**Autonomous stone floor polishing robot**

**Who and why**
- Cleaning contractors and hotels re-polish marble at night with hand-guided single-disc machines. They want a robot from our catalogue that does it unattended.
- Volume: 120 a year.

**Polishing**
- Takes standard 17 inch pads: 432 mm across, 20 mm thick, 85 mm centre hole. Pads change by hand, without tools.
- Up to 400 N on the pad, at 175 rpm and 31 N m continuous.
- At least 35 m²/h with five passes over each spot.
- 3 hours on one charge at full pad load.
- Keeps polishing over hollows 10 mm deep. Lifts the pad at least 25 mm for travel.
- Carries and doses at least 1.2 litres of acidic crystalliser. The container comes out for filling without tools.

**Size and mass**
- At most 600 mm wide, 1,100 mm long and 1,000 mm high when running, for doors and lifts.
- Under 120 kg.

**Safety**
- Works on wet, smooth stone near people. Driving itself forwards into a wall or a shin, it stops before its hard body touches.
- Stops at stairs.
- Emergency stop to ISO 13850.

**Moving it by hand**
- Handle takes a 300 N push, with the grip 900 to 1,100 mm above the floor.
- Driven under hand control at 0.7 m/s or more.
- One person can push it away when it is dead.

**Cost**
- Build cost 9,000 euro.
- No more than 30,000 euro of tooling before the first sale.
- Processes and suppliers are open.

The designer's answer:

**What 400 N does to a light machine**

I plan with 95 kg, or 932 N. A hand-guided machine rides on its pad, but that would put far more than 400 N on the stone. So wheels must carry the robot, and the pad must press with a force I can set. I choose two driven wheels, steered by their speed difference, with a swivel castor in front and the disc between them, 293 mm ahead of the axle. The tyres then follow over the treated floor, which I accept.

The pad lifts the castor, whose contact trails 552 mm ahead of the axle. At full load it takes off 400 × 293 / 552 = 212 N. The battery weighs 23.5 kg, so its place decides this. Centred 190 mm ahead of the axle, it brings the centre of mass to an estimated 138 mm, and the castor carries 932 × 138 / 552 = 233 N. Over the axle, the battery would move that centre back 47 mm and leave only 154 N, so the castor would lift. The battery therefore stands on a bridge above the polishing head. The two rollers behind the axle and their legs weigh 0.33 kg and take off another 0.33 × 9.81 × 250 / 552 = 1.5 N. Only about 19 N remains on the castor, which must be tested.

**Turning the disc**

The pad's mean friction radius is 149 mm, so a friction of 0.5 at 400 N asks for 30 N m. A direct motor would fit the axis neatly. But the frameless motor I can buy gives 8.2 N m from a 50 mm stack, and 31 N m would need about 190 mm. With the head raised, only 12 mm is free between the end bell and the deck, and leaving out a gear stage saves little more than 30 mm. One planetary stage solves it: a sun of 24 teeth, three planets of 24 and a ring of 72 give 4 to 1, so 700 rpm becomes 175. At module 1.5 each sun mesh carries 8.2 / (3 × 0.018) = 152 N. The carrier turns in two 6205 bearings 27 mm apart. If the pad stands on its rim, 400 N × 216 mm loads each with 3.2 kN, within their static rating of about 7.8 kN.

The tyres hold the robot against the disc's torque. They run 414 mm apart, so each needs 31 / 0.414 = 75 N of grip while it carries about 256 N, a friction of 0.29. Wet polished stone may not give that. Easing the pad load would then miss the 400 N, so grippier tyres or ballast over the axle must come first. The motors are not the limit: 75 N at a 113 mm radius is 8.5 N m, against 17 N m rated.

**Pressing, lifting and lying flat**

Sliding columns would guide the head, but slurry would get into them. Four steel links, 180 mm long, swing on 12 mm pins in polymer bushes instead. A welded tube ties the lower pair. A bought self-locking actuator moves the head 75 mm.

An actuator bolted to the deck would hold the pad at a height, not at a force. So it hangs from a bent plate held down by two springs of about 6 N/mm each. The head's weight and the preload give 230 N. Another 14 mm of stroke lifts the plate and brings the pad to 400 N. A 5 mm change in the floor then changes the load by about 60 N. A sensor reads the plate's travel, so that the board can stop the actuator before the springs' stop at 20 mm. The castor lifts sooner, at 231 × 552 / 293 = 435 N, only 3 mm past full load, so a sudden 5 mm rise lifts it and the springs must be softer, with more preload.

Of the 40 mm of stroke below floor level, 14 goes to the springs, 1.5 to play and 10 to squeeze and wear of the pad. That leaves 14.5 mm for hollows. The pad's centring cone stands 10 mm above the floor, so wear must end there.

The pad driver hangs loosely on three shoulder screws and bears on a rubber ring, so it can tip 1.2 degrees. The pad clings to a hook face and peels off. For more room, the driver twists off its three lugs by 25 degrees while a spring pin, reached through the side door, holds the spindle. Hub and clutch plate are 316 stainless because they run in acid.

**Meeting a wall on wet stone**

At 0.15 m/s I allow 1.5 mm for the switch, 4.5 mm for 30 ms of reaction and 7.5 mm of braking at 1.5 m/s², 13.5 mm in all. A switching strip glued to the nose is only 7 mm thick, so that loses. I put the strip on a rolled steel rail with 20 mm of travel on two stainless rods, so that its face leads the nose by 15.9 mm. A rail fixed rigidly to both rods would jam when hit at a corner. Here it pivots on two posts, and one fork has slots, because the 200 mm between the rods' front ends grows by 1 mm when one rod is fully in.

Four drop sensors ride on the bumper, the front pair 48 mm ahead of the castor's contact. Two more look down behind the wheels. The strip spans 57 to 75 mm above the floor, so it misses lower objects. A shoe can pass under it and meet the castor first, so the strip must reach lower.

**Frame and covers at 120 a year**

Two laser-cut 4 mm S355 sides, a 3 mm deck and cross pieces are welded into the frame. The lower body behind the nose is folded 1.5 mm steel. For front shell, rear housing and nose, injection moulds of this size would use up the tooling money. I vacuum form 3 mm ABS over raised tools and trim it with a router. The walls lean in by only 1.1 degrees, which is little for release, so the former must agree to it or the lean must grow. Small fittings are printed.

The handle legs are 16 × 2.5 mm S355 tube. With the handle raised, a 300 N push gives 150 N × 251 mm / 197 mm³ = 190 MPa at the upper index hole, about half of yield. The hole's edge roughly doubles that, past yield, so fatigue must be worked out or the tube thickened.

**Power, liquid, assembly and service**

The 48 V pack holds 2,560 Wh. Drivers, computer and safety relay stand on one folded aluminium rack. Cables from the front pass the deck in grommets and run back through clips under the battery, with a loop to the moving head. A 4 × 2.5 mm hose feeds the spray nozzle ahead of the pad. The canister drops into a drained well, and a self-sealing coupling joins its hose and pump lead as it seats.

The frame is welded and painted first, then takes the castor and the bumper. The disc drive is built on the bench, pinned to its links and raised from below. Wheels, rear rollers, rack, battery and wiring follow, then the covers. The rear housing has a notch open at the bottom, so after four screws and the port lid it lifts off past the handle.

**Verdicts**

- Pad: 17 inch fits. Load and 175 rpm are met on paper; tyre grip is to be tested. 31 N m continuous isn't shown: 4 × 8.2 = 32.8 N m leaves under 6% for gear losses and heat, which must be worked out.
- Pad change by hand: provided for, to be tested in the low space under the robot.
- Area: 0.15 m/s × 0.40 m × 3,600 / 5 = 43 m²/h before turns, which may take up to 19% of the time; to be tested.
- Run time: 0.9 × 2,560 / 765 W = 3.0 h, with no margin; to be tested.
- Hollows: met, 14.5 mm. Lift: met, 32.6 mm, as clutch plate and driver sag 2.4 mm of the 35.
- Liquid: volume met, about 1.9 litres to the rim; the canister lifts out by hand. Dosing is open: at 360 ml/min that lasts 5 minutes, so the pump's pulses must be set by test.
- Size: met, about 515 mm wide over the hinge, 981 long over the handle's plunger and 873 high.
- Mass: to be weighed. I plan with 95 kg, but a tally of the pieces comes nearer 106, for which the castor's load must be recalculated.
- Forward contact: met on paper for a wall or shin ahead, 13.5 of 15.9 mm; braking on wet stone is to be tested. It is missed at the outermost 16 mm or so of each side, which lies beyond the rail, so a glancing shin can touch the nose there. Rail and strip must reach round until they cover the full width, hinge included, which makes at most 2 × 268.5 = 537 mm, and the nose must be cut back there so that the bumper can still rock.
- Stairs: to be tested at 0.15 m/s. After backing, the castor's contact lies 36 mm further ahead, which leaves 12 mm, just what stopping takes, so the robot must first creep. Missed under hand control at 0.79 m/s, where stopping takes 24 + 208 = 232 mm and the front pair gives 48. One more sensor must see the floor over 232 mm ahead of the castor, at a slant past the bumper; backwards, the rear pair gives 200 mm, so the wheel driver holds the robot to 0.7 m/s there, which takes 21 + 163 = 184 mm. That braking, and the slanting view of wet polished stone, are to be tested.
- Emergency stop: two channels act on the drivers' torque and on the contactor's supply; to be assessed to ISO 13850.
- Handle: height met, with the grip at 1,030 mm. The 300 N push stays open until the legs' holes and the rack's feet are calculated. With the castor against a sill, that push puts about 790 N on it, slightly too much for one rated at 80 kg, so I take one for 100 kg, or 981 N. A backward pull of about 125 N lifts the castor. Two 50 mm rollers, on legs of the frame sides 250 mm behind the axle, then keep the robot from tipping over, up to a little under 932 × 388 / 1,030 = 351 N; a sudden pull is to be tested. They hang 20 mm off the floor, as tyres in a 10 mm hollow lower them by 10 × 802 / 552 = 14.5 mm; sills may catch them.
- Hand-controlled speed: met, 0.79 m/s forwards and 0.7 m/s backwards.
- Dead robot: a pull handle opens both brakes. The lift has no hand release, so a lowered pad drags with up to 0.5 × 400 = 200 N; to be tested.
- Cost and tooling: not costed. Formed covers, folded steel and bought drives serve both.

**Next**

Draw the softer springs and the changes against stairs, contact with feet and glancing contact. The model that follows lacks them, and its release waits for them.

design.py (build123d, millimetres) builds the pieces and their assembly, and ends with product, the parts list, where each made piece names the folder of its shop programs. Its other words: bodies: what moves as one, the first standing still; joins: how the copies of a body hold; joints: a tree, each at 0 in the pose drawn; stops: copies that meet at the end of a range; loops: pins that close a linkage; couples: gears, screws, belts and cables; followers: pushed along until they touch; rolls: how it runs on the floor; springs: their two ends; cables: drawn only; order: each copy with the way it comes from, and how far; show: about six seconds of the product at work; along: threaded on before the wire is fixed; planet: wheels on a carrier; bends: pressed aside as the other moves; yearly: how many are made in a year; spec: the ratings, loads, sizes and flows of such a product; turn: leaves its place by turning; drives: what moves each axis. Part 1 of 5:

FILE: design.py
"""Autonomous single-disc stone floor polishing robot. It drives toward -y; its left is +x; the drive axle lies at y = 0."""

import functools
import math

from build123d import *


X, Y, Z = Vector(1, 0, 0), Vector(0, 1, 0), Vector(0, 0, 1)
SIDES = (-1, 1)
UP = (Align.CENTER, Align.CENTER, Align.MIN)
DOWN = (Align.CENTER, Align.CENTER, Align.MAX)
PITCH = {3: 0.5, 4: 0.7, 5: 0.8, 6: 1, 8: 1.25}  # ISO metric coarse
CLEAR = {3: 3.4, 4: 4.5, 5: 5.5, 6: 6.6, 8: 9}  # ISO 273, medium
PILOT, TAPPING_CLEAR = 2.8, 4.2  # for 3.5 mm screws in plastic
CLINCH = {3: 4.2, 4: 5.4, 5: 6.4, 6: 8.7}  # holes for self-clinching nuts
PANEL_HOLE = 22.5  # for 22 mm panel switches to IEC 60947-5-1

# Axes
AXLE_Z = 113
DISC_Y = -293  # also the centre of the belt and of the front shell
CASTOR_Y, CASTOR_TRAIL, CASTOR_D, CASTOR_TOP = -570, 18, 50, 71
SPRING_TRAVEL, FULL_LOAD = 20, 14  # the pad presses with 230 N as the springs begin to give, and with 400 N at FULL_LOAD
LIFT_UP, LIFT_DOWN = 35, 40  # down: FULL_LOAD, 1.5 for play and cushion, 10 for the pad's squeeze and wear, the rest for a hollow in the floor
HANDLE_X, HANDLE_Y, HANDLE_TRAVEL = 110, 276, 180

# Lower body
HALF, SHEET = 252, 1.5
SEAM_Y, REAR_Y, REAR_R = -20, 287, 45
SKIRT_Z, BOX_Z, BODY_Z = 60, 155, 322.5
SLOT_Z, ROOF_Z = 240, 281.5
V_OUT, V_IN = Vector(HALF - SHEET, -251), Vector(36, -443)  # ends of the slot's back wall
V_WAY = (V_IN - V_OUT).normalized()
V_FRONT = Vector(-V_WAY.Y, V_WAY.X)
ARCH_R, ARCH_ANGLE = 124, 79
NOSE_Y, NOSE_R, NOSE_BACK, NOSE_CROWN = -375, 253, -386, 266
RELIEF_Z, RELIEF_ANGLE = 82, 72
DOOR_Y, DOOR_Z, DOOR_TOP, DOOR_GAP, DOOR_WALL = -194, 89, 268, 1, (24, 114)
HINGE_Z, HINGE_HOLES = 226, (12, 14)
LATCH_Y, LATCH_Z, LATCH_SIZE, LATCH_STUD, LATCH_TRAVEL = -359, 174, (38, 27), 20, 8
SONAR_ANGLE, SONAR_Z, SONAR_SIZE = 60, 303, (50, 26)
VENT_PITCH, VENT_D = 31.5, 10
PANEL_VENTS = [(-82 - VENT_PITCH * i, 280 - VENT_PITCH * j) for j, row in enumerate([(0, 1, 2), (0, 1, 2), (1, 2), (2, 3), (2,), (2,)]) for i in row]
NOSE_VENTS = [(VENT_PITCH * i, z) for z, n in ((146.5, 4), (115, 5)) for i in range(-n, n + 1)]
BOX_SCREWS = [(170, 286), (170, 251), (80, 286)]
REAR_Z, ISOLATOR_X, RELEASE_X, FUSE_X, REAR_SONAR_X = 240, 0, -75, 75, 185  # what sits in the rear wall
FUSE_SIZE, FUSE_SCREW, FUSE_DEEP = (56, 40), 38, 34

# Bumper. Running by itself the robot closes on nothing faster than 0.15 m/s, in turns too. On wet stone it stops in 13.5 mm: 1.5 to switch, 30 ms, then 1.5 m/s2.
# The strip leads the nose by 16 all round. Each rod slides by itself, so the bumper goes straight back from a hit ahead, and rocks about the far post from one at a corner
RAIL_R, RAIL_T, RAIL_H, RAIL_Z, RAIL_ANGLE = NOSE_R + 0.5, 8, 20, 56, 62
STRIP_T, STRIP_ANGLE, BUMPER_TRAVEL = 7, 68, 20
DROPS, SENSOR_H, SEAT_HALF = ((233, 15), (220, 66)), 40, 15  # radius and angle: the drop sensors look down 48 ahead of the castor and over the tyres' tracks
PLATE_R, PLATE_ANGLES, BOSS_R = (224, 238), (11, 32, 48, RAIL_ANGLE), 20
ROD_X, ROD_Z, ROD_D, POST_Y = 100, 126, 12, -582
FORK_T, FORK_W, FORK_GAP, FORK_REACH, FORK_PLAY, FORK_SLOT = 3, 28, 32, 16, 0.3, 16
ROD_FRONT = POST_Y + FORK_REACH + FORK_T
BRIDGE_Y, BRIDGE_Z, SNAP_HOLE, SNAP_FLANGE = -408, (110, 142), 16, 2
RETURN_D, RETURN_WIRE, RETURN_COILS, RETURN_FREE = 17, 1.4, 7, 49  # each spring presses with 18 N, and with 47 N at the stop
DISTRIBUTOR_SIZE, DISTRIBUTOR_SCREW = (110, 20, 24), 48

# Upper body
WALL = 3
DRAFT = 1.1  # the walls lean in so that they leave the forming tool
UPPER, HOUSING_Y, LEDGE_Z, TOP_Z, BEVEL = 223, 259, 344, 716, 17
SLOPE = [(-262, TOP_Z), (-410, 577), (-540, 416)]
RECESS_Z, RECESS_BACK, RECESS_LEAN = 482, (-282, 656), 10
RECESS_SIDE = [(76, RECESS_Z), (148, 600), (176, 740)]
SHELL_VENTS = [(-78 - VENT_PITCH * i, 596.5 - VENT_PITCH * j) for j, n in enumerate((8, 8, 9, 10, 10, 10, 10)) for i in range(n)]
RECESS_VENTS = [(VENT_PITCH * i, -VENT_PITCH * j) for j in range(3) for i in range(-3, 4)]
DIMPLE_X, STOP_Y, START_Y, DIMPLE_D, DIMPLE_DEEP = 146, -95, -162, 46, 2.5
PEDESTAL_Y, PEDESTAL_H = -134, 44
PLINTH_SIZE, PLINTH_H, PORT_Y, LID_SEAM_X = (224, 42), 15, -43, 52
SCREEN_SIZE, SCREEN_Y, VESA = (236, 178, 30), 91, 100
POCKET_Y, POCKET_Z, POCKET_SIZE = 107, 587, (86, 35)
LEDGE_POSTS = [(s * 238, y) for s in SIDES for y in (-68, -280)]
REAR_POSTS = [(s * x, y) for s in SIDES for x, y in ((238, 20), (238, 205))]

# Canister
POT_Y, POT_Z, POT_RIM, POT_R, POT_FOOT_R, POT_HOLE, POT_WALL, POT_SPIGOT = -393, 440, 580, 81, 58, 130, 2.5, 80
LID_Z, LUG_X, LUG_W, LUG_Z = 598, 99, 44, 528
CAP_R, CAP_BACK, CAP_H, CAP_SEAM = 48, 52, 59, 6
CONDUIT, CONDUIT_D, CONDUIT_Z, ELBOW_Z, COUPLING_Z = (89, 12), 13, 591, 646, (460, 515)
PLUG_NOSE, PLUG_DEEP, PLUG_SPIGOT, COUPLING_CUP = 8.2, 14, 11, 10
CLASP_SCREWS, CATCH_Z, GASKET_T, SQUEEZE = (546, 566), 590, 5, 1.6
CAP_SCREWS = [(-39, 43), (39, 43), (0, -39)]
PUMP_SCREWS = [(-27, 14), (27, 14)]
SUCTION, DIP_D, STRAINER_Z = (-10, -26), 6, 446
DRIP_R, DRIP_Z, DRIP_TOP, DRIP_WALL, DRAIN, DRAIN_L = 73, 426, 476, 3, (-66, 0), 12
FOOT_D, WELL_R, DRIP_PCD = 100, (58.5, 62), 132
TAB_ANGLES, TAB_R, TAB_W, TAB_T, TAB_PLAY = (0, 100, 180, 260), 63.5, 12, 7, 0.8  # they let the pot in one way only, and lead its plug into the coupling

# Handle
LEG_D, LEG_WALL, LEG_Z, LEG_TOP = 16, 2.5, 382, 807
GRIP_D, GRIP_WALL, GRIP_R, GRIP_END, GRIP_Z = 21.3, 2.6, 33, 787, 850  # half inch pipe
GUIDE_Z, GUIDE_H, GUIDE_Y, GUIDE_BOLT = (584, 686), 35, (247, 305), 130
GUIDE_EDGE, INDEX_RISE = 10, 15  # from a guide's bolts to its outer face, and to the plunger
COVER_Z, COLLAR_H, INDEX_BORE, GRIP_HOLE = 325, 12, 6.2, 10
GUIDE_TOP, COVER_X, COVER_GAP = GUIDE_Z[1] + GUIDE_EDGE, GUIDE_BOLT + 11, 2.5
POD_LEADS = ((3.5, 2), (3, -2.2))  # stick and knob, then the button: diameter, and place beside the tube's axis
POD_SIZE, POD_Y, POD_Z, CLAMP_W = (150, 32), 30, (-24, 10), 50
POD_SCREWS = [(s * x, y) for s in SIDES for x, y in ((68, 38), (17, 19))]
POD_BOLTS, POD_SEAT = (-15, 15), -16
POD_BUTTON, POD_STICK, POD_KNOB = (-47, POD_Y), (45, POD_Y), (-4, POD_Y + 2)

# Frame
FRAME_X, FRAME_T, FRAME_FRONT, FRAME_REAR = 158, 4, -520, 240
DECK_Z, DECK_T = 321, 3
UNDER_DECK, FLOOR_Z = DECK_Z - DECK_T, SLOT_Z - 3
BRACES_Y, BRACE_Z = (-77, FRAME_REAR - 8), 162
OUTRIGGER_Y, FOOT_SCREW, BLOCK_SCREW = NOSE_BACK + 1, (238, -369), (236, 100)
SCANNER_Y, SCANNER_Z, SCANNER_HOLE, SCANNER_SCREWS = -468, 197, 68, 20
NOSE_POSTS = [(s * 22, -506) for s in SIDES]
ROOF_POSTS = [(0, -528), (-222, -330), (222, -330)]
PANEL_SCREWS = [(238, y) for y in (-110, -240)]
CASTOR_SCREWS = [(x, CASTOR_Y + y) for x in (-21, 21) for y in (-21, 21)]
NOZZLE, DRAIN_OUTLET, TONGUE_X = (50, -543), (-50, -543), 110
NOZZLE_BORE, HOLDER_L, NOZZLE_SEAL, NOZZLE_FLANGE, NOZZLE_L = 0.8, 16, 1, (8.8, 1.5), 6  # the nozzle lies under its holder, in a cap that fingers undo from below
NOZZLE_CAP = (-NOZZLE_FLANGE[1], 7.5)  # the ends of the cap's thread, from the top of the nozzle's flange
SPRAY_BARB, DRAIN_BARB = (1.6, 3.2, 0.2), (3.6, 7.2, 0.4)  # bore, diameter and step, for the 4 x 2.5 spray hose and the 8 x 6 drain hose
REAR_DROP, REAR_DROP_Z = (207, 200), 166
GROMMETS = [(-120, 48), (120, 48), (0, 130), (-56, -366), (56, -366)]
LANE_X, CLIPS_Y, CLIP_D, CLIP_T, CLIP_SCREW = 130, (-295, -90), 16, 1.4, 16
FANS, FAN_PITCH, FAN_H, GRILLE_T, FILTER_T = [(s * 75, 122) for s in SIDES], 71.5, 25, 1.6, 4
BATTERY_SIZE, BATTERY_Y, BATTERY_Z = (370, 175, 240), -190, 400  # so far forward that the castor stays down under the full pad load
TRAY_T, TRAY_HALF, FOAM_T, FOAM_SQUEEZE = 2, BATTERY_SIZE[0] / 2 + 1, 8, 2.6
STRAP_T, STRAP_W, STRAP_HALF, STRAP_X, STRAP_END = 3, 40, TRAY_HALF + 0.5, 205, 217
STAND_X, STAND_HALF, STAND_SCREWS = 80, 55, [(s * 102, POT_Y + y) for s in SIDES for y in (-30, 30)]
CABLE_CUT_DEEP, CABLE_CUT_H, CABLE_CUT_Z = 18, 56, 40  # a relief in the back edge of the stand's legs, where the cables turn from their grommets to the clips
RACK_HALF, RACK_Y, RACK_TOP, RACK_T, RACK_BEND = 150, 232, 700, 4, 5
RACK_SCREWS = [(s * 171, y) for s in SIDES for y in (98, 198)]
RACK_HOLE, LEAD_HOLE_D = (96, 576), 20  # for the handle's leads and their plugs

# Units on the rack: x, z, width, height, depth
DISC_DRIVER, WHEEL_DRIVER = (-70, 405, 128, 96, 46), (70, 405, 128, 96, 40)
CONVERTER, CONTACTOR, RELAY = (-82, 515, 104, 64, 32), (8, 515, 56, 60, 52), (90, 515, 90, 70, 56)
COMPUTER = (-58, 628, 124, 100, 44)
UNITS = [DISC_DRIVER, WHEEL_DRIVER, CONVERTER, CONTACTOR, RELAY, COMPUTER]
EAR, EAR_T = 6, 2
BOARD_AT, BOARD_SIZE, BOARD_T, BOARD_POST = (66, 630), (110, 90), 1.6, 10
BOARD_HOLES = [(x * (BOARD_SIZE[0] / 2 - 5), y * (BOARD_SIZE[1] / 2 - 5)) for x in SIDES for y in SIDES]

PLUG_Y = 37
PLUGS = {**{name: (x, -PLUG_Y) for name, x in (("power", -38), ("lift", -21), ("pump", -6), ("right fan", 4), ("left fan", 14), ("enable", 24), ("can", 36))},
         **{name: (x, PLUG_Y) for name, x in (("right rear", -37), ("right sonar", -24), ("pad load", -11), ("left rear", 2), ("left sonar", 15), ("pod", 32))}}

# Wheels
WHEEL_X, WHEEL_W, RIM_D, WHEEL_RIBS, RIB_W, WHEEL_POCKET, WHEEL_RECESS = 182, 50, 164, 8, 6, (26, 69, 20), 18
AXLE_D, AXLE_PILOT, GEAR_BOLTS, WHEEL_BOSS, WHEEL_SEAT = 20, 40, 35, 6, 28
LEVER_AT, LEVER_L, LEVER_SWING, RELEASE_TRAVEL = (28, 0, -126), 40, 10, 14  # the brakes' hand release
ROLLER_D, ROLLER_W, ROLLER_Y, ROLLER_Z = 50, 9.6, 250, 45  # 20 off the floor behind the axle, they keep a backward pull on the handle from tipping the robot over

# Lift
LINK_L, LINK_W, LINK_T, LINK_X = 180, 30, 8, 142
TIE_AT, TIE_D, TIE_WALL = 45, 25, 2.5
HEAD_PINS, LINK_RISE = (110, 200), 20
PIVOT_Y = DISC_Y + math.sqrt(LINK_L**2 - LINK_RISE**2)
PIN_D, BUSH_D, BUSH_FLANGE, END_FLOAT = 12, 14, 1, 1.8
LINK_SHIM = 1.5  # in the float on each side of an eye; shims of 0.5 to 3 are chosen at assembly, and take up the scatter of welding and bending
COLLAR_L = FRAME_X - LINK_X - LINK_T - BUSH_FLANGE - END_FLOAT
CHEEK_X = LINK_X - BUSH_FLANGE - END_FLOAT - COLLAR_L
CRADLE_Z, CRADLE_T = 66, 5
ACTUATOR_Y, CLEVIS_H, CLEVIS_SIZE, CLEVIS_SCREW = -193, 27.5, (35, 32, 36.5), 10
GEARBOX_SIZE, GEARBOX_AT = (82, 44), 19  # the actuator's; it rises through a window in the deck
PLATE_T, PLATE_W, CROWN_HALF, CROWN_Z = 4, 40, 26, DECK_Z + 35
ROD_PIN_Z, CASE_PIN_Z = CRADLE_Z + CRADLE_T + CLEVIS_H, CROWN_Z - CLEVIS_H
SPRING_X, SPRING_D, SPRING_WIRE, SPRING_COILS, SPRING_FREE, SPRING_L = 52, 27, 2.5, 4.5, 48.5, 46
GAUGE_X, GAUGE_STROKE, GAUGE_DEEP = 86, 22, 3.5

# Disc drive, heights above the floor
PAD_D, PAD_H, PAD_HOLE, DRIVER_D, DRIVER_T, DRIVER_BORE = 432, 20, 85, 416, 15, 46
GUARD_T, GUARD_R, GUARD_Z = 2.5, 10, 25
COUNTERBORE_D, COUNTERBORE_DEEP, RETAINER_Z, RETAINER_COUNTERBORE = 16, 8, 10, (8, 6)
CLUTCH_Z, CLUTCH_T, CLUTCH_D, CLUTCH_PCD, RETAINER_PCD = 36, 5, 140, 122, 64
DRIVER_TOP, DISH_D, DISH_DEEP, HANGER_HOLE, HANGER_SEAT = PAD_H + DRIVER_T, 150, 2, 8.6, 6.2
CUSHION_D, CUSHION_T, GIMBAL = (48, 60), 5, 1.2  # the pad driver rocks on this rubber ring, by GIMBAL degrees to any side
LOCK_Z, LOCK_ANGLE, LOCK_PIN, LOCK_HOLE, LOCK_TRAVEL = 126, 150, 4, 4.5, 6  # the spindle lock, which a hand reaches through the door
HUB_Z, HUB_SPIGOT, HUB_BORE = CLUTCH_Z + CLUTCH_T, 44, 22
LUG_PCD, SHOULDER_D, SHOULDER_L, LUG_PLAY, KEYHOLE, TWIST = 82, 8, 10, 0.4, (8.4, 14), 25  # the running torque tightens the pad driver on its three lugs
DETENT_PCD, DETENT_ANGLE, DETENT_D = 58, 70, 5  # it holds 1.3 N m; the disc runs down over 3 s, which asks 0.3 N m
DRIVE_D, DRIVE_PCD, FOOT_PCD, FOOT_SPIGOT, REGISTER_D = 138, 127, 82, 66, 116
OUTPUT_BEARINGS, ROTOR_BEARINGS = (72, 99), (158, 250)
CARRIER_Z, RING_Z, RING_H, GEAR_Z, GEAR_W = 121, 132, 20, 134, 15
MODULE, SUN_TEETH, PLANET_TEETH, RING_TEETH, BACKLASH = 1.5, 24, 24, 72, 0.1
ORBIT, RATIO = MODULE * (SUN_TEETH + PLANET_TEETH) / 2, 1 + RING_TEETH / SUN_TEETH
SUN_BORE, PLANET_PIN, NEEDLE_SEAT, NEEDLE_L = 15, 10, 13.97, 12
OUTPUT_SEAT, ROTOR_SEAT = 52.02, 47.02  # H7, for the outer rings of 6205 and 6204, which stand still and slide in
OUTPUT_JOURNAL, ROTOR_JOURNAL, RACE_T = 25.01, 20.01, 4.3  # for their inner rings, which turn and are pressed on
STATOR_Z, STATOR_D, STACK, STATOR_BORE, ROTOR_BORE = 185, 115, 50, 87, 72
BELL_Z, BELL_TOP, GLAND_R = 254, 271, 40
GLAND_HOLE = (0, DISC_Y - GLAND_R)

# Ball plunger and index plunger, as sold
BALL_PLUNGER_D = 10  # thread, M
BALL_PLUNGER_L = 19  # body length, without the nose
BALL_PLUNGER_NOSE = 6  # ball diameter
BALL_PLUNGER_S = 2  # stroke; the nose stands out as far
BALL_PLUNGER_SLOT = 1.6  # screwdriver slot's width; 0 with a hexagon socket
BALL_PLUNGER_HEX = 0  # hexagon socket across flats; 0 with a slot
BALL_PLUNGER_DEEP = 2  # depth of the slot or socket
INDEX_PLUNGER_D = 12  # body's thread
INDEX_PLUNGER_PITCH = 1.5  # thread pitch, fine
INDEX_PLUNGER_PIN = 6  # pin diameter, hardened, -0.02 to -0.05
INDEX_PLUNGER_TRAVEL = 6  # the pin stands out by, and draws back by
INDEX_PLUNGER_THREAD = 20  # thread length under the hexagon
INDEX_PLUNGER_AF = 14  # hexagon across flats
INDEX_PLUNGER_HEX = 7  # hexagon height
INDEX_PLUNGER_KNOB = 25  # knob diameter
INDEX_PLUNGER_KNOBH = 24  # knob height


# Sketches and features that many pieces share

def outline(corners, plane=Plane.XY):
    """A face through corners (u, v); a third number rounds the corner, or chamfers it if negative."""
    points = [tuple(c)[:2] for c in corners]
    if sum(a[0] * b[1] - a[1] * b[0] for a, b in zip(points, points[1:] + points[:1])) < 0:
        points.reverse()
    with BuildSketch(plane) as face:
        Polygon(*points, align=None)
        for u, v, size in (c for c in corners if isinstance(c, tuple) and len(c) == 3):
            (fillet if size > 0 else chamfer)(face.vertices().sort_by_distance((u, v, 0))[0], abs(size))
    return face.sketch


def both_sides(corners):
    return [*corners, *[(-c[0], *c[1:]) for c in reversed(corners)]]


def half_section(corners):
    """Half of a round piece's section, as (radius, z)."""
    return outline(corners, Plane.XZ)


def turn(corners):
    revolve(half_section(corners), Axis.Z)


def nose_plan(radius, centre, back, z):
    """A half round toward the front, with straight sides as far as back."""
    with BuildSketch(Plane.XY.offset(z)) as plan:
        with BuildLine():
            Polyline((radius, centre), (radius, back), (-radius, back), (-radius, centre))
            ThreePointArc((-radius, centre), (0, centre - radius), (radius, centre))
        make_face()
    return plan.sketch


def rounded(plane, size, radius, at=(0, 0)):
    with BuildSketch(plane) as face:
        with Locations(at):
            RectangleRounded(*size, radius) if 2 * radius < min(size) else SlotOverall(*size)
    return face.sketch


def sector(inner, outer, angle, centre, z):
    """Part of a ring, angle to each side of straight ahead."""
    with BuildSketch(Plane.XY.offset(z)) as face:
        with Locations((0, centre)):
            Circle(outer)
            Circle(inner, mode=Mode.SUBTRACT)
            tip = Vector(0, -2 * outer).rotate(Axis.Z, angle)
            Polygon((0, 0), (-tip.X, tip.Y), (0, -3 * outer), (tip.X, tip.Y), align=None, mode=Mode.INTERSECT)
    return face.sketch


def arc_band(inner, outer, start, end, z, centre=0):
    """Part of a ring between two angles from straight ahead."""
    return sector(inner, outer, (end - start) / 2, 0, z).moved(Pos(0, centre) * Rot(Z=(start + end) / 2))


def bend_face(start, out, up, t, radius, leg):
    """Section of a 90 degree bend and its leg; start lies on the sheet's edge, on the inside face."""
    plane = Plane(start, x_dir=out, z_dir=out.cross(up))
    with BuildSketch(plane) as face:
        with Locations((0, radius)):
            Circle(radius + t)
            Circle(radius, mode=Mode.SUBTRACT)
            Rectangle(2 * (radius + t), 2 * (radius + t), align=(Align.MIN, Align.MAX), mode=Mode.INTERSECT)
        if leg > radius:
            with Locations((radius, radius)):
                Rectangle(t, leg - radius, align=(Align.MIN, Align.MIN))
    return face.sketch


def flange(start, end, out, up, t, leg=0, radius=None):
    """Folds the sheet's edge from start to end toward up; leg counts from the inside face."""
    run = Vector(end) - Vector(start)
    extrude(bend_face(Vector(start), out, up, t, radius or t, leg), amount=run.length, dir=run.normalized())


def facing(point, way):
    return Location(Plane(tuple(point), z_dir=tuple(way)))


def drill(points, d, way=-Z, depth=None):
    """Holes from the points along way, or right through both ways."""
    with Locations(*[facing(p, way) for p in points]):
        Cylinder(d / 2, depth or 1400, align=UP if depth else Align.CENTER, mode=Mode.SUBTRACT)


def tap(points, d, way, depth):
    """Blind threads, over a core hole that runs three pitches deeper."""
    drill(points, d, way, depth)
    drill(points, round(d - PITCH[d], 1), way, depth + 3 * PITCH[d])


def circle_of(pcd, count, z, start=0):
    return [Vector(pcd / 2, 0, z).rotate(Axis.Z, start + k * 360 / count) for k in range(count)]


def at_height(points, z):
    return [(x, y, z) for x, y in points]


def rod(d, z0, z1, mode=Mode.ADD, at=(0, 0)):
    with Locations((*at, z0)):
        Cylinder(d / 2, z1 - z0, align=UP, mode=mode)


def block(x, y, z, mode=Mode.ADD):
    """A box between the two ends of each range."""
    with Locations((sum(x) / 2, sum(y) / 2, sum(z) / 2)):
        Box(abs(x[1] - x[0]), abs(y[1] - y[0]), abs(z[1] - z[0]), mode=mode)


def hexagon(flats, z=0):
    with BuildSketch(Plane.XY.offset(z)) as face:
        RegularPolygon(flats / 2, 6, major_radius=False)
    return face.sketch


def wall_at(size, z):
    """Where a drafted wall of the upper body stands at that height."""
    return size - (z - LEDGE_Z) * math.tan(math.radians(DRAFT))


def on_nose(radius, angle, z=0):
    return Vector(0, -radius, z).rotate(Axis.Z, angle) + Y * NOSE_Y


def on_v(along, ahead=0, side=1, z=0):
    """A point by the slot's back wall."""
    p = V_OUT + V_WAY * along + V_FRONT * ahead
    return Vector(side * p.X, p.Y, z)


# Upper body

RECESS_PLANE = Plane((0, *RECESS_BACK), x_dir=X, z_dir=(-Y).rotate(Axis.X, -RECESS_LEAN))
DIMPLES = [(s * DIMPLE_X, y) for s in SIDES for y in (STOP_Y, START_Y)]
PEDESTAL_SCREWS = [(s * 22, PEDESTAL_Y + s * 20) for s in SIDES]
PLINTH_SCREWS = [(s * 80, PORT_Y) for s in SIDES]
SCREEN_SCREWS = [(x * VESA / 2, SCREEN_Y + y * VESA / 2) for x in SIDES for y in SIDES]  # VESA 100
GUIDE_BOLTS = [(s * GUIDE_BOLT, z) for z in GUIDE_Z for s in SIDES]
LID_MAGNETS, MAGNET_SIZE, RIB_H = [(x, -9) for x, _ in PLINTH_SCREWS], (6, 3), PLINTH_H - 3.5
TOOL_Z, TOOL_RUN = BODY_Z - 15, 40  # formed pieces run on this far before they are trimmed


def slope_face(inset):
    (y0, z0), middle, (y1, z1) = SLOPE
    with BuildSketch(Plane.YZ) as face:
        with BuildLine():
            Polyline((y1, z1), (y1, SLOT_Z), (REAR_Y, SLOT_Z), (REAR_Y, z0), (y0, z0))
            ThreePointArc((y0, z0), middle, (y1, z1))
        make_face()
        fillet(face.vertices().sort_by_distance((y0, z0, 0))[0], 140)
        if inset:
            offset(amount=-inset, kind=Kind.INTERSECTION)
    return face.sketch


def recess_room(inset):
    with BuildPart() as room:
        with BuildSketch(Plane.XZ.offset(200)) as face:
            with BuildLine():
                Line((0, RECESS_Z), RECESS_SIDE[0])
                ThreePointArc(*RECESS_SIDE)
                Line(RECESS_SIDE[-1], (0, RECESS_SIDE[-1][1]))
                mirror(about=Plane.YZ)
            make_face()
            fillet(face.vertices().group_by(Axis.Y)[0].filter_by(lambda v: abs(v.X) > 1), 55)
            if inset:
                offset(amount=inset, kind=Kind.INTERSECTION)
        extrude(amount=400, dir=-Y)
        split(bisect_by=RECESS_PLANE.offset(-inset))
        fillet(room.faces().sort_by(Axis.Y)[-1].edges().filter_by_position(Axis.Z, 0, TOP_Z), 32 + inset)
    return room.part


def round_ledge(body, inset, side):
    """Rounds the ledge's outer edge and its root; side is the way along y in which the ledge runs round."""
    edges = body.edges().filter_by(lambda e: abs(e.center().Z - LEDGE_Z + inset) < 0.01 and side * (e.center().Y - SEAM_Y) > 0)
    outer = edges.filter_by(lambda e: abs((e @ 0).X) > UPPER + 10 or (e @ 0).Y > HOUSING_Y + 10)
    fillet(outer, 5 - inset)
    fillet(edges - outer, 5 + inset)


@functools.cache
def shell_body(inset):
    """The front shell as a solid, inset from its outer skin."""
    back = SEAM_Y + TOOL_RUN
    with BuildPart() as body:
        extrude(nose_plan(wall_at(UPPER, LEDGE_Z - inset) - inset, DISC_Y, back, LEDGE_Z - inset), amount=TOP_Z - LEDGE_Z + 20, taper=DRAFT)
        extrude(slope_face(inset), amount=HALF, both=True, mode=Mode.INTERSECT)
        chamfer(body.edges().filter_by(lambda e: e.bounding_box().min.Z > LEDGE_Z + 50 and e.bounding_box().size.Y > 10), BEVEL - 1 - 0.47 * inset)
        fillet(body.edges().filter_by(lambda e: e.bounding_box().min.Z > LEDGE_Z + 50 and e.bounding_box().size.Y > 25), 9 - inset)
        whole, room = body.part, recess_room(inset)
        add(room, mode=Mode.SUBTRACT)
        fillet(new_edges(whole, room, combined=body.part), 6 - inset)
        extrude(nose_plan(HALF + 0.3 - inset, DISC_Y, back + 0.7, TOOL_Z), amount=LEDGE_Z - inset - TOOL_Z, taper=DRAFT)
        block((-300, 300), (back - 10, back + 10), (0, 800), Mode.SUBTRACT)
        round_ledge(body, inset, -1)
        with Locations(*at_height(DIMPLES, TOP_Z - inset)):
            Cone(DIMPLE_D / 2 - 2 * DIMPLE_DEEP + inset / 4, DIMPLE_D / 2 + inset / 4, DIMPLE_DEEP, align=DOWN, mode=Mode.SUBTRACT)
    return body.part


@functools.cache
def make_front_shell():
    with BuildPart() as shell:
        add(shell_body(0))
        add(shell_body(WALL), mode=Mode.SUBTRACT)
        block((-300, 300), (-600, SEAM_Y - 0.5), (BODY_Z + 0.3, 800), Mode.INTERSECT)
        for side in SIDES:
            drill([(side * 170, y, z) for y, z in SHELL_VENTS], VENT_D - 1, side * X, 60)
        drill([RECESS_PLANE.from_local_coords((x, y, 2)) for x, y in RECESS_VENTS], VENT_D, -RECESS_PLANE.z_dir, 10)
        drill(at_height(LEDGE_POSTS, LEDGE_Z), CLEAR[4], -Z, 5)
        drill([(0, POT_Y, RECESS_Z + 5)], POT_HOLE, -Z, 15)
        drill([(CONDUIT[0], POT_Y + CONDUIT[1], RECESS_Z + 40)], CONDUIT_D + 3, -Z, 60)
        drill(at_height([*DIMPLES, (0, PORT_Y), (0, PEDESTAL_Y)], TOP_Z), PANEL_HOLE, -Z, 10)
        drill(at_height(PEDESTAL_SCREWS + PLINTH_SCREWS, TOP_Z), TAPPING_CLEAR, -Z, 5)
    return shell.part


@functools.cache
def housing_body(inset):
    """The rear housing as a solid, inset from its outer skin."""
    front, cut = SEAM_Y - TOOL_RUN, 20 - 0.59 * inset
    x, y = (wall_at(size, LEDGE_Z - inset) - inset for size in (UPPER, HOUSING_Y))
    with BuildPart() as body:
        extrude(outline(both_sides([(x, front), (x, y - cut), (x - cut, y)]), Plane.XY.offset(LEDGE_Z - inset)), amount=TOP_Z - LEDGE_Z, taper=DRAFT)
        chamfer(body.edges().group_by(Axis.Z)[-1].filter_by(lambda e: e.center().Y > SEAM_Y), BEVEL - 1 - 0.59 * inset)
        fillet(body.edges().filter_by(lambda e: e.center().Y > SEAM_Y and e.center().Z > LEDGE_Z + 1), 7 - inset)
        ledge = both_sides([(HALF + 0.3 - inset, front), (HALF + 0.3 - inset, REAR_Y + 0.3 - inset, REAR_R - inset)])
        extrude(outline(ledge, Plane.XY.offset(TOOL_Z)), amount=LEDGE_Z - inset - TOOL_Z, taper=DRAFT)
        block((-300, 300), (front - 10, front + 10), (0, 800), Mode.SUBTRACT)
        round_ledge(body, inset, 1)
    return body.part


def pocket_plane(side):
    return Plane((side * wall_at(UPPER, POCKET_Z), POCKET_Y, POCKET_Z), x_dir=side * Y, z_dir=(side * X).rotate(Axis.Y, -side * DRAFT))


def handle_notch():
    """Open at the bottom, so that the housing lifts off past the handle, whose cover fills it"""
    edge = [(COVER_X + COVER_GAP, TOOL_Z), (COVER_X + COVER_GAP, GUIDE_TOP + COVER_GAP, 5)]
    return outline(both_sides(edge), Plane.XZ.offset(-GUIDE_Y[1]))


@functools.cache
def make_rear_housing():
    with BuildPart() as housing:
        add(housing_body(0))
        add(housing_body(WALL), mode=Mode.SUBTRACT)
        block((-300, 300), (SEAM_Y + 0.5, 400), (BODY_Z + 0.3, 800), Mode.INTERSECT)
        for side in SIDES:
            extrude(rounded(pocket_plane(side), POCKET_SIZE, 5), amount=6, both=True, mode=Mode.SUBTRACT)
        drill(at_height(REAR_POSTS, LEDGE_Z), CLEAR[4], -Z, 5)
        drill(at_height(SCREEN_SCREWS, TOP_Z), CLEAR[4], -Z, 5)
        drill([(0, SCREEN_Y, TOP_Z)], PANEL_HOLE, -Z, 5)  # for the screen's plug
        extrude(handle_notch(), amount=GUIDE_Y[1] - RACK_Y, dir=-Y, mode=Mode.SUBTRACT)
    return housing.part


def make_seam_strip():
    """It sticks in the shell and laps the seam from inside; the housing lifts off it"""
    low, top, cut = LEDGE_Z + 6, TOP_Z - WALL, BEVEL - 1.5
    edge = both_sides([(wall_at(UPPER, low) - WALL, low), (wall_at(UPPER, top - cut) - WALL, top - cut, 8), (wall_at(UPPER, top) - WALL - cut, top, 8)])
    with BuildPart() as strip:
        with BuildSketch(Plane.XZ.offset(-SEAM_Y)):
            add(outline(edge))
            offset(amount=-1.5, mode=Mode.SUBTRACT)
            split(bisect_by=Plane.XZ.offset(-low - 2), keep=Keep.BOTTOM)
        extrude(amount=8, both=True)
    return strip.part


def make_grip_pocket():
    """A cup behind the hand hole by which the cover is lifted, glued to the wall by its rim."""
    w, h = POCKET_SIZE
    with BuildPart() as cup:
        extrude(rounded(Plane.XY, (w + 20, h + 20), 10), amount=-2)
        extrude(rounded(Plane.XY, (w + 4, h + 4), 7), amount=-26)
        extrude(rounded(Plane.XY, (w, h), 5), amount=-24, mode=Mode.SUBTRACT)
    return cup.part


def make_pedestal():
    with BuildPart() as pedestal:
        extrude(rounded(Plane.XY, (80, 76), 10), amount=PEDESTAL_H, taper=9)
        fillet(pedestal.edges().group_by(Axis.Z)[-1], 2.5)
        extrude(rounded(Plane.XY, (75, 71), 7.5), amount=PEDESTAL_H - 2.5, taper=9, mode=Mode.SUBTRACT)
        for x, y in PEDESTAL_SCREWS:
            rod(9, 0, PEDESTAL_H - 2, at=(x, y - PEDESTAL_Y))
            drill([(x, y - PEDESTAL_Y, 0)], PILOT, Z, 13)
        drill([(0, 0, 0)], 16.5)
    return pedestal.part


def port_plan(inset, z, back=0):
    x, y, cut = PLINTH_SIZE[0] / 2 - inset, PLINTH_SIZE[1] / 2 - inset, 20 - 0.6 * inset
    return outline(both_sides([(x - cut, -y, 4), (x, -y + cut, 4), (x, y + back)]), Plane.XY.offset(z))


def make_plinth():
    """The frame round the charging socket."""
    with BuildPart() as plinth:
        extrude(port_plan(0, 0), amount=PLINTH_H)
        extrude(port_plan(2.5, 0), amount=PLINTH_H, mode=Mode.SUBTRACT)
        for x, _ in PLINTH_SCREWS:
            block((x - 5, x + 5), (-PLINTH_SIZE[1] / 2 + 1, PLINTH_SIZE[1] / 2 - 1), (0, RIB_H))
            drill([(x, 0, 0)], PILOT)
            block((x / 2 - 4, x / 2 + 4), (0, PLINTH_SIZE[1]), (0, 2), Mode.SUBTRACT)  # drain
        drill(at_height(LID_MAGNETS, RIB_H), MAGNET_SIZE[0] + 0.2, -Z, MAGNET_SIZE[1])
    return plinth.part


MAGNET_Z = RIB_H - PLINTH_H  # in the lid


def make_port_lid():
    with BuildPart() as lid:
        extrude(port_plan(-1.5, 0, back=21), amount=12)
        chamfer(lid.edges().group_by(Axis.Z)[-1], 2.5)
        extrude(port_plan(2.8, 0), amount=-3)
        extrude(port_plan(5, -3), amount=12.5, mode=Mode.SUBTRACT)
        block((-108, 108), (PLINTH_SIZE[1] / 2 + 1, PLINTH_SIZE[1] / 2 + 20), (0, 9), Mode.SUBTRACT)
        front = -PLINTH_SIZE[1] / 2 - 1.5
        seam = outline([(front, 0), (front + 0.6, 0), (front + 0.6, 11.4, -2.2), (-front, 11.4), (-front, 12), (front, 12)], Plane.YZ)
        extrude([seam.face().moved(Pos(s * LID_SEAM_X, 0)) for s in SIDES], amount=0.5, both=True, mode=Mode.SUBTRACT)
        for at in LID_MAGNETS:
            rod(10, MAGNET_Z, 10, at=at)
        drill(at_height(LID_MAGNETS, MAGNET_Z), MAGNET_SIZE[0] + 0.2, Z, MAGNET_SIZE[1])
    return lid.part


# Lower body

def cut_arch():
    drill([(0, 0, AXLE_Z)], 2 * ARCH_R, X)
    block((-300, 300), (-ARCH_R, ARCH_R), (0, AXLE_Z), Mode.SUBTRACT)


def side_panel(front):
    """A left-hand panel; front lists its forward edge from the belt down."""
    x, low, high, rear = HALF - SHEET, SKIRT_Z + 2 * SHEET, BODY_Z - 2 * SHEET, SEAM_Y - 0.5
    with BuildPart() as panel:
        extrude(outline([(rear, low), (rear, high), (DISC_Y, high), (DISC_Y, ROOF_Z), *front, (NOSE_BACK + 0.5, low)], Plane.YZ.offset(x)), amount=SHEET)
        flange((x, rear, high), (x, DISC_Y, high), Z, -X, SHEET, 23)
        flange((x, -ARCH_R, low), (x, NOSE_BACK + 0.5, low), -Z, -X, SHEET, 21)
        cut_arch()
        drill([(0, y, z) for y, z in PANEL_VENTS], VENT_D - 1, X)
        drill(at_height(PANEL_SCREWS, BODY_Z), CLEAR[4], -Z, 3)
        drill(at_height(LEDGE_POSTS, BODY_Z), 10, -Z, 3)
        drill([(*FOOT_SCREW, SKIRT_Z)], CLEAR[4], Z, 3)
    return panel.part


def hinge_holes(leaf):
    return [(-HALF, DOOR_Y - DOOR_GAP / 2 + leaf * HINGE_HOLES[0], HINGE_Z + s * HINGE_HOLES[1]) for s in SIDES]


def make_left_panel():
    """The left side mirrors the right, without the door."""
    return side_panel([(V_OUT.Y, ROOF_Z), (V_OUT.Y, SLOT_Z), (NOSE_BACK + 0.5, SLOT_Z)])


def make_right_panel():
    blank = side_panel([(V_OUT.Y, ROOF_Z), (V_OUT.Y, DOOR_TOP), (DOOR_Y, DOOR_TOP, 6), (DOOR_Y, DOOR_Z, 6), (NOSE_BACK + 0.5, DOOR_Z)])
    with BuildPart() as panel:
        add(mirror(blank, Plane.YZ, mode=Mode.PRIVATE))
        drill(hinge_holes(1), CLINCH[3], X, SHEET)
    return panel.part


LATCH_STUDS = [(-HALF, LATCH_Y, LATCH_Z + s * LATCH_STUD) for s in SIDES]


def make_door():
    """It takes a corner of the slot's floor and wall with it."""
    x, rear, front, top, fold = -HALF + SHEET, DOOR_Y - DOOR_GAP, NOSE_BACK + 1.5, DOOR_TOP - DOOR_GAP, SLOT_Z - 2 * SHEET
    near, far = (on_v(s, SHEET, -1, SLOT_Z) for s in DOOR_WALL)
    with BuildPart() as door:
        face = [(rear, DOOR_Z + DOOR_GAP, 5), (rear, top, 5), (V_OUT.Y, top), (V_OUT.Y, fold), (front, fold), (front, DOOR_Z + DOOR_GAP, 3)]
        extrude(outline(face, Plane.YZ.offset(-HALF)), amount=SHEET)
        flange((x, V_OUT.Y - 3, fold), (x, front, fold), Z, X, SHEET)
        extrude(outline([(x + SHEET, front), (x + SHEET, V_OUT.Y - 3), (x + 2 * SHEET, V_OUT.Y - 3), near, far], Plane.XY.offset(SLOT_Z)), amount=-SHEET)
        flange(near, far, Vector(V_FRONT.X, -V_FRONT.Y), Z, SHEET, top - SLOT_Z)
        extrude(rounded(Plane.YZ.offset(-HALF), LATCH_SIZE, 2, (LATCH_Y, LATCH_Z)), amount=SHEET, mode=Mode.SUBTRACT)
        drill(hinge_holes(-1), CLINCH[3], X, SHEET)
        drill(LATCH_STUDS, 3, X, SHEET)
    return door.part


def on_rear(*spots):
    return [(x, REAR_Y, REAR_Z) for x in spots]


REAR_SONARS, FUSE_SCREWS = on_rear(-REAR_SONAR_X, REAR_SONAR_X), on_rear(FUSE_X - FUSE_SCREW, FUSE_X + FUSE_SCREW)


def make_rear_box():
    with BuildPart() as box:
        for inset, mode in ((0, Mode.ADD), (SHEET, Mode.SUBTRACT)):
            plan = both_sides([(HALF - inset, SEAM_Y + 0.5), (HALF - inset, REAR_Y - inset, REAR_R - inset)])
            extrude(outline(plan, Plane.XY.offset(BOX_Z)), amount=BODY_Z - BOX_Z, mode=mode)
        cut_arch()
        drill([(0, y, z) for y, z in BOX_SCREWS], CLEAR[5], X)
        drill(on_rear(ISOLATOR_X, RELEASE_X) + REAR_SONARS, PANEL_HOLE, -Y, 3)
        drill(FUSE_SCREWS, CLINCH[4], -Y, 3)
        extrude(rounded(Plane.XZ.offset(-REAR_Y), [size + 1 for size in FUSE_SIZE], 3, (FUSE_X, REAR_Z)), amount=3, mode=Mode.SUBTRACT)
    return box.part


def sonar_place(side):
    way = (-Y).rotate(Axis.Z, side * SONAR_ANGLE)
    return Plane(Vector(0, DISC_Y, SONAR_Z) + way * HALF, x_dir=Z.cross(way), z_dir=way)


def make_belt_band():
    with BuildPart() as belt:
        extrude(sector(HALF - SHEET, HALF, 90, DISC_Y, ROOF_Z), amount=BODY_Z - ROOF_Z)
        for side in SIDES:
            extrude(rounded(sonar_place(side), SONAR_SIZE, 13), amount=-6, mode=Mode.SUBTRACT)
    return belt.part


def make_slot_roof():
    """The slot's ceiling, with its two back walls folded down."""
    r, start, first, last = HALF - SHEET, 2, DOOR_WALL[0] - 1.5, DOOR_WALL[1] + 1.5
    length = (V_IN - V_OUT).length
    with BuildPart() as roof:
        near, far = on_v(start, SHEET), on_v(length, SHEET)
        extrude(outline(both_sides([(r, -600), (r, near.Y - 1), (near.X, near.Y), (far.X, far.Y)]), Plane.XY.offset(ROOF_Z)), amount=SHEET)
        extrude(nose_plan(r, DISC_Y, 0, ROOF_Z), amount=SHEET, mode=Mode.INTERSECT)
        for side in SIDES:
            flange(on_v(start, SHEET, side, ROOF_Z), on_v(length, SHEET, side, ROOF_Z), Vector(-side * V_FRONT.X, -V_FRONT.Y), -Z, SHEET, ROOF_Z - SLOT_Z - 0.5)
        notch = [on_v(s, ahead, -1) for s, ahead in ((first, 3), (last, 3), (last, -4), (first, -4))]
        extrude(outline(notch, Plane.XY.offset(SLOT_Z)), amount=DOOR_TOP - SLOT_Z, mode=Mode.SUBTRACT)
    return roof.part


ROOF_POST_H = UNDER_DECK - ROOF_Z - SHEET
ROOF_POST_SECTION = [(0, 0), (5, 0), (5, ROOF_POST_H, -0.5), (0, ROOF_POST_H)]


def make_roof_post():
    with BuildPart() as post:
        turn(ROOF_POST_SECTION)
        tap([(0, 0, ROOF_POST_H)], 4, -Z, 10)
    return post.part


@functools.cache
def nose_body(inset):
    """The nose as a solid: a half round whose brow is a cone about the disc's axis."""
    low, crown = SKIRT_Z - 15, NOSE_CROWN - 0.41 * inset
    with BuildPart() as body:
        extrude(nose_plan(NOSE_R + 0.3 - inset, NOSE_Y, NOSE_Y + TOOL_RUN, low), amount=SLOT_Z - inset - low, taper=DRAFT)
        brow = half_section([(0, -inset), (crown + SLOT_Z, -inset), (crown, SLOT_Z - inset, 14 - inset), (0, SLOT_Z - inset)])
        revolve(brow.moved(Pos(0, DISC_Y) * Rot(Z=90)), Axis((0, DISC_Y, 0), Z), mode=Mode.INTERSECT)
        walls = body.faces().filter_by(lambda f: abs(f.normal_at().Z) < 0.1 and f.normal_at().Y < 0.5)
        fillet(walls.edges().filter_by(lambda e: e.bounding_box().min.Z > low + 1), 6 - inset)
    return body.part


@functools.cache
def make_nose():
    with BuildPart() as nose:
        add(nose_body(0))
        add(nose_body(WALL), mode=Mode.SUBTRACT)
        block((-300, 300), (-700, NOSE_BACK), (SKIRT_Z, 300), Mode.INTERSECT)
        extrude(sector(NOSE_R - 20, NOSE_R + 20, RELIEF_ANGLE, NOSE_Y, SKIRT_Z), amount=RELIEF_Z - SKIRT_Z, mode=Mode.SUBTRACT)
        drill([(x, -700, z) for x, z in NOSE_VENTS], VENT_D, Y, 200)
        drill([(0, SCANNER_Y, SLOT_Z)], SCANNER_HOLE, -Z, 5)
        drill(at_height(NOSE_POSTS, SLOT_Z), CLEAR[4], -Z, 5)
    return nose.part


def make_left_nose_block():
    """Glued inside the nose's left rear edge."""
    x, z = BLOCK_SCREW
    with BuildPart() as piece:
        block((x - 7, HALF), (OUTRIGGER_Y - 20, OUTRIGGER_Y), (z - 15, z + 15))
        add(nose_body(WALL), mode=Mode.INTERSECT)
        drill([(x, OUTRIGGER_Y, z)], PILOT, -Y, 14)
    return piece.part


def make_right_nose_block():
    left = make_left_nose_block()
    with BuildPart() as piece:
        add(mirror(left, Plane.YZ, mode=Mode.PRIVATE))
    return piece.part


SHELF_Z, WEB_Y = CASTOR_TOP + FRAME_T, FRAME_FRONT - FRAME_T
RETURN_L, ROD_GROOVE = WEB_Y - SNAP_FLANGE - ROD_FRONT, BRIDGE_Y + SNAP_FLANGE - ROD_FRONT
ROD_L, ROD_CLIP = ROD_GROOVE + 4, (11.5, ROD_GROOVE - 0.1, ROD_GROOVE + 1)
ROD_SECTION = [(0, 0), (ROD_D / 2, 0, -0.3), (ROD_D / 2, ROD_L, -1), (0, ROD_L)]
FORK_HALF, PIVOT_FLATS = FORK_GAP / 2 + FORK_T, 18
PIVOT_SHOULDER, PIVOT_GROOVE = ROD_Z - FORK_HALF - FORK_PLAY - SHELF_Z, ROD_Z + FORK_HALF - SHELF_Z
PIVOT_L, PIVOT_CLIP = PIVOT_GROOVE + 3, (11.5, PIVOT_GROOVE - 0.1, PIVOT_GROOVE + 1)
PIVOT_SECTION = [(0, 0), (PIVOT_FLATS, 0), (PIVOT_FLATS, PIVOT_SHOULDER), (ROD_D / 2 - 0.02, PIVOT_SHOULDER), (ROD_D / 2 - 0.02, PIVOT_L, -0.5), (0, PIVOT_L)]
DISTRIBUTOR_SCREWS = [(s * DISTRIBUTOR_SCREW, BRIDGE_Y - FRAME_T, ROD_Z) for s in SIDES]


def rod_holes(y):
    return [(s * ROD_X, y, ROD_Z) for s in SIDES]


def make_bumper_rail():
    with BuildPart() as rail:
        extrude(sector(RAIL_R, RAIL_R + RAIL_T, RAIL_ANGLE, NOSE_Y, RAIL_Z), amount=RAIL_H)
    return rail.part


def make_bumper_plate():
    """Two tongues weld it to the rail; it carries two drop sensors and a post, whose round boss stops on the castor bridge."""
    (inner, waist), (front, side) = PLATE_R, [on_nose(*drop) for drop in DROPS]
    root = on_nose(waist - 2, RAIL_ANGLE - 5)
    with BuildPart() as plate:
        for outer, start, end in zip((RAIL_R, waist, RAIL_R), PLATE_ANGLES, PLATE_ANGLES[1:]):
            extrude(arc_band(inner, outer, start, end, CASTOR_TOP, NOSE_Y), amount=FRAME_T)
        with BuildSketch(Plane.XY.offset(CASTOR_TOP)):
            with Locations(front):
                Circle(SEAT_HALF)
            with Locations((ROD_X, POST_Y)):
                Circle(BOSS_R)
            SlotCenterPoint((root + side) / 2, side, 2 * SEAT_HALF)
        extrude(amount=FRAME_T)
        drill([front, side], 18)
        drill([(ROD_X, POST_Y, 0)], CLEAR[6])
    return plate.part


def make_bumper_post():
    with BuildPart() as post:
        extrude(hexagon(PIVOT_FLATS), amount=PIVOT_L)
        revolve(half_section(PIVOT_SECTION), Axis.Z, mode=Mode.INTERSECT)
        groove(*PIVOT_CLIP)
        tap([(0, 0, 0)], 6, Z, 15)
    return post.part

def bumper_fork(length):
    """It holds a post on the end of a rod, in two eyes that are round, or slots of that length; built about the post."""
    t, back = FORK_T, FORK_REACH + FORK_T
    with BuildPart() as fork:
        with BuildSketch(Plane.YZ):
            add(outline([(-FORK_W, -FORK_HALF), (back, -FORK_HALF, 2 * t), (back, FORK_HALF, 2 * t), (-FORK_W, FORK_HALF)]))
            add(outline([(-FORK_W, t - FORK_HALF), (back - t, t - FORK_HALF, t), (back - t, FORK_HALF - t, t), (-FORK_W, FORK_HALF - t)]), mode=Mode.SUBTRACT)
        extrude(amount=FORK_W / 2, both=True)
        extrude(nose_plan(FORK_W / 2, 0, back, 0), amount=FORK_HALF, both=True, mode=Mode.INTERSECT)
        with BuildSketch():
            SlotOverall(length, ROD_D + FORK_PLAY) if length else Circle((ROD_D + FORK_PLAY) / 2)
        extrude(amount=FORK_HALF, both=True, mode=Mode.SUBTRACT)
        drill([(0, 0, 0)], CLEAR[6], Y, back)
    return fork.part


def make_right_bumper_fork():
    return bumper_fork(None)


def make_left_bumper_fork():
    """Its eyes are slots, which let the bumper rock."""
    return bumper_fork(FORK_SLOT)


def make_bumper_rod():
    with BuildPart() as guide:
        turn(ROD_SECTION)
        groove(*ROD_CLIP)
        tap([(0, 0, 0)], 6, Z, 15)
    return guide.part


def make_bumper_spring():
    with BuildPart() as spring:
        rod(RETURN_D, 0, RETURN_L)
        drill([(0, 0, 0)], RETURN_D - 2 * RETURN_WIRE)
    return spring.part


def make_bumper_bridge():
    """It guides the rear ends of the bumper's rods."""
    with BuildPart() as bridge:
        block((-FRAME_X, FRAME_X), (BRIDGE_Y - FRAME_T, BRIDGE_Y), BRIDGE_Z)
        drill(rod_holes(BRIDGE_Y), SNAP_HOLE, Y)
        drill(DISTRIBUTOR_SCREWS, 4, Y)
    return bridge.part


# Frame

SENSOR_REACH = REAR_DROP[0] - FRAME_X - FRAME_T


def make_sensor_tab():
    with BuildPart() as tab:
        extrude(outline([(-SENSOR_REACH, -SEAT_HALF), (SEAT_HALF, -SEAT_HALF, 8), (SEAT_HALF, SEAT_HALF, 8), (-SENSOR_REACH, SEAT_HALF)]), amount=-FRAME_T)
        drill([(0, 0, 0)], 18)
    return tab.part


def gear_bolts(x):
    return [(x, y * GEAR_BOLTS, AXLE_Z + z * GEAR_BOLTS) for y in SIDES for z in SIDES]


def make_frame_side():
    edge = [(FRAME_REAR, UNDER_DECK), (-316, UNDER_DECK), (-316, FLOOR_Z), (NOSE_BACK + 1, FLOOR_Z), (NOSE_BACK - 6, FLOOR_Z - 5),
            (-470, FLOOR_Z - 5, 20), (FRAME_FRONT, 190), (FRAME_FRONT, 80), (-475, 80, 10), (-450, 114, 20), (-140, 114, 20), (-128, 96, 10), (-60, 62, 20), (60, 62, 20),
            (132, 146, 20), (150, BRACE_Z - 4, 20), (FRAME_REAR - 25, BRACE_Z - 4, 15), (ROLLER_Y - 14, ROLLER_Z - 14, 12), (ROLLER_Y + 14, ROLLER_Z - 14, 12),
            (ROLLER_Y + 14, ROLLER_Z + 25, 20), (FRAME_REAR, BRACE_Z + 8, 20)]
    with BuildPart() as side:
        extrude(outline(edge, Plane.YZ), amount=FRAME_T)
        for size, at in (((130, 120), (-225, 222)), ((120, 80), (135, 245)), ((110, 54), (-450, 172))):
            extrude(rounded(Plane.YZ, size, 20, at), amount=FRAME_T, mode=Mode.SUBTRACT)
        drill([(0, 0, AXLE_Z)], AXLE_PILOT + 0.4, X)
        block((0, FRAME_T), (-AXLE_PILOT / 2 - 0.2, AXLE_PILOT / 2 + 0.2), (0, AXLE_Z), Mode.SUBTRACT)
        drill(gear_bolts(0) + [(0, PIVOT_Y, z + LINK_RISE) for z in HEAD_PINS], CLEAR[6], X)
        drill([(0, ROLLER_Y, ROLLER_Z)], HANGER_SEAT, X)
    return side.part


def make_brace():
    with BuildPart() as brace:
        block((-FRAME_X, FRAME_X), (0, FRAME_T), (BRACE_Z, UNDER_DECK))
        extrude(rounded(Plane.XZ, (240, 90), 25, (0, (BRACE_Z + UNDER_DECK) / 2)), amount=-FRAME_T, mode=Mode.SUBTRACT)
    return brace.part


FAN_SCREWS = [(x + s * FAN_PITCH / 2, y + s * FAN_PITCH / 2) for x, y in FANS for s in SIDES]
STRAP_SCREWS = [(s * STRAP_X, BATTERY_Y) for s in SIDES]
TRAY_SCREWS = [(s * STRAP_X, BATTERY_Y + y) for s in SIDES for y in (-65, 65)]
CLIP_SCREWS = [(s * (LANE_X + CLIP_SCREW), y) for s in SIDES for y in CLIPS_Y]
SPRING_POSTS = [(s * SPRING_X, ACTUATOR_Y) for s in SIDES]
FLANGE_SCREWS = [(s * x, y) for s in SIDES for x, y in PANEL_SCREWS]
DECK_NUTS = {4: LEDGE_POSTS + REAR_POSTS + FLANGE_SCREWS, 5: STAND_SCREWS + TRAY_SCREWS + CLIP_SCREWS, 6: RACK_SCREWS + STRAP_SCREWS}


def make_deck():
    r, fold = HALF - WALL, HALF - SHEET - 2 * DECK_T
    with BuildPart() as deck:
        extrude(nose_plan(r, DISC_Y, SEAM_Y, UNDER_DECK), amount=DECK_T)
        extrude(outline(both_sides([(fold, SEAM_Y), (fold, REAR_Y - 4, REAR_R - 7)]), Plane.XY.offset(UNDER_DECK)), amount=DECK_T)
        block((r - 2, HALF), (DISC_Y, SEAM_Y), (UNDER_DECK, DECK_Z), Mode.SUBTRACT)
        block((2 - r, -HALF), (DISC_Y, SEAM_Y), (UNDER_DECK, DECK_Z), Mode.SUBTRACT)
        for s in SIDES:
            flange((s * fold, 60, UNDER_DECK), (s * fold, 190, UNDER_DECK), s * X, -Z, DECK_T, 78)
        drill([(0, y, z) for y, z in BOX_SCREWS], CLINCH[5], X)
        extrude(rounded(Plane.XY.offset(DECK_Z), (2 * CROWN_HALF, GEARBOX_SIZE[0] + 10), 6, (0, ACTUATOR_Y + GEARBOX_AT)), amount=-DECK_T, mode=Mode.SUBTRACT)
        for d, points in ((30, GROMMETS), (40, [GLAND_HOLE]), (76, FANS), (CLEAR[4], ROOF_POSTS + FAN_SCREWS), (CLEAR[6], SPRING_POSTS), *[(CLINCH[size], at) for size, at in DECK_NUTS.items()]):
            drill(at_height(points, DECK_Z), d, -Z, DECK_T)
    return deck.part


SCANNER_BOLTS = [(s * SCANNER_SCREWS, SCANNER_Y + s * SCANNER_SCREWS) for s in SIDES]
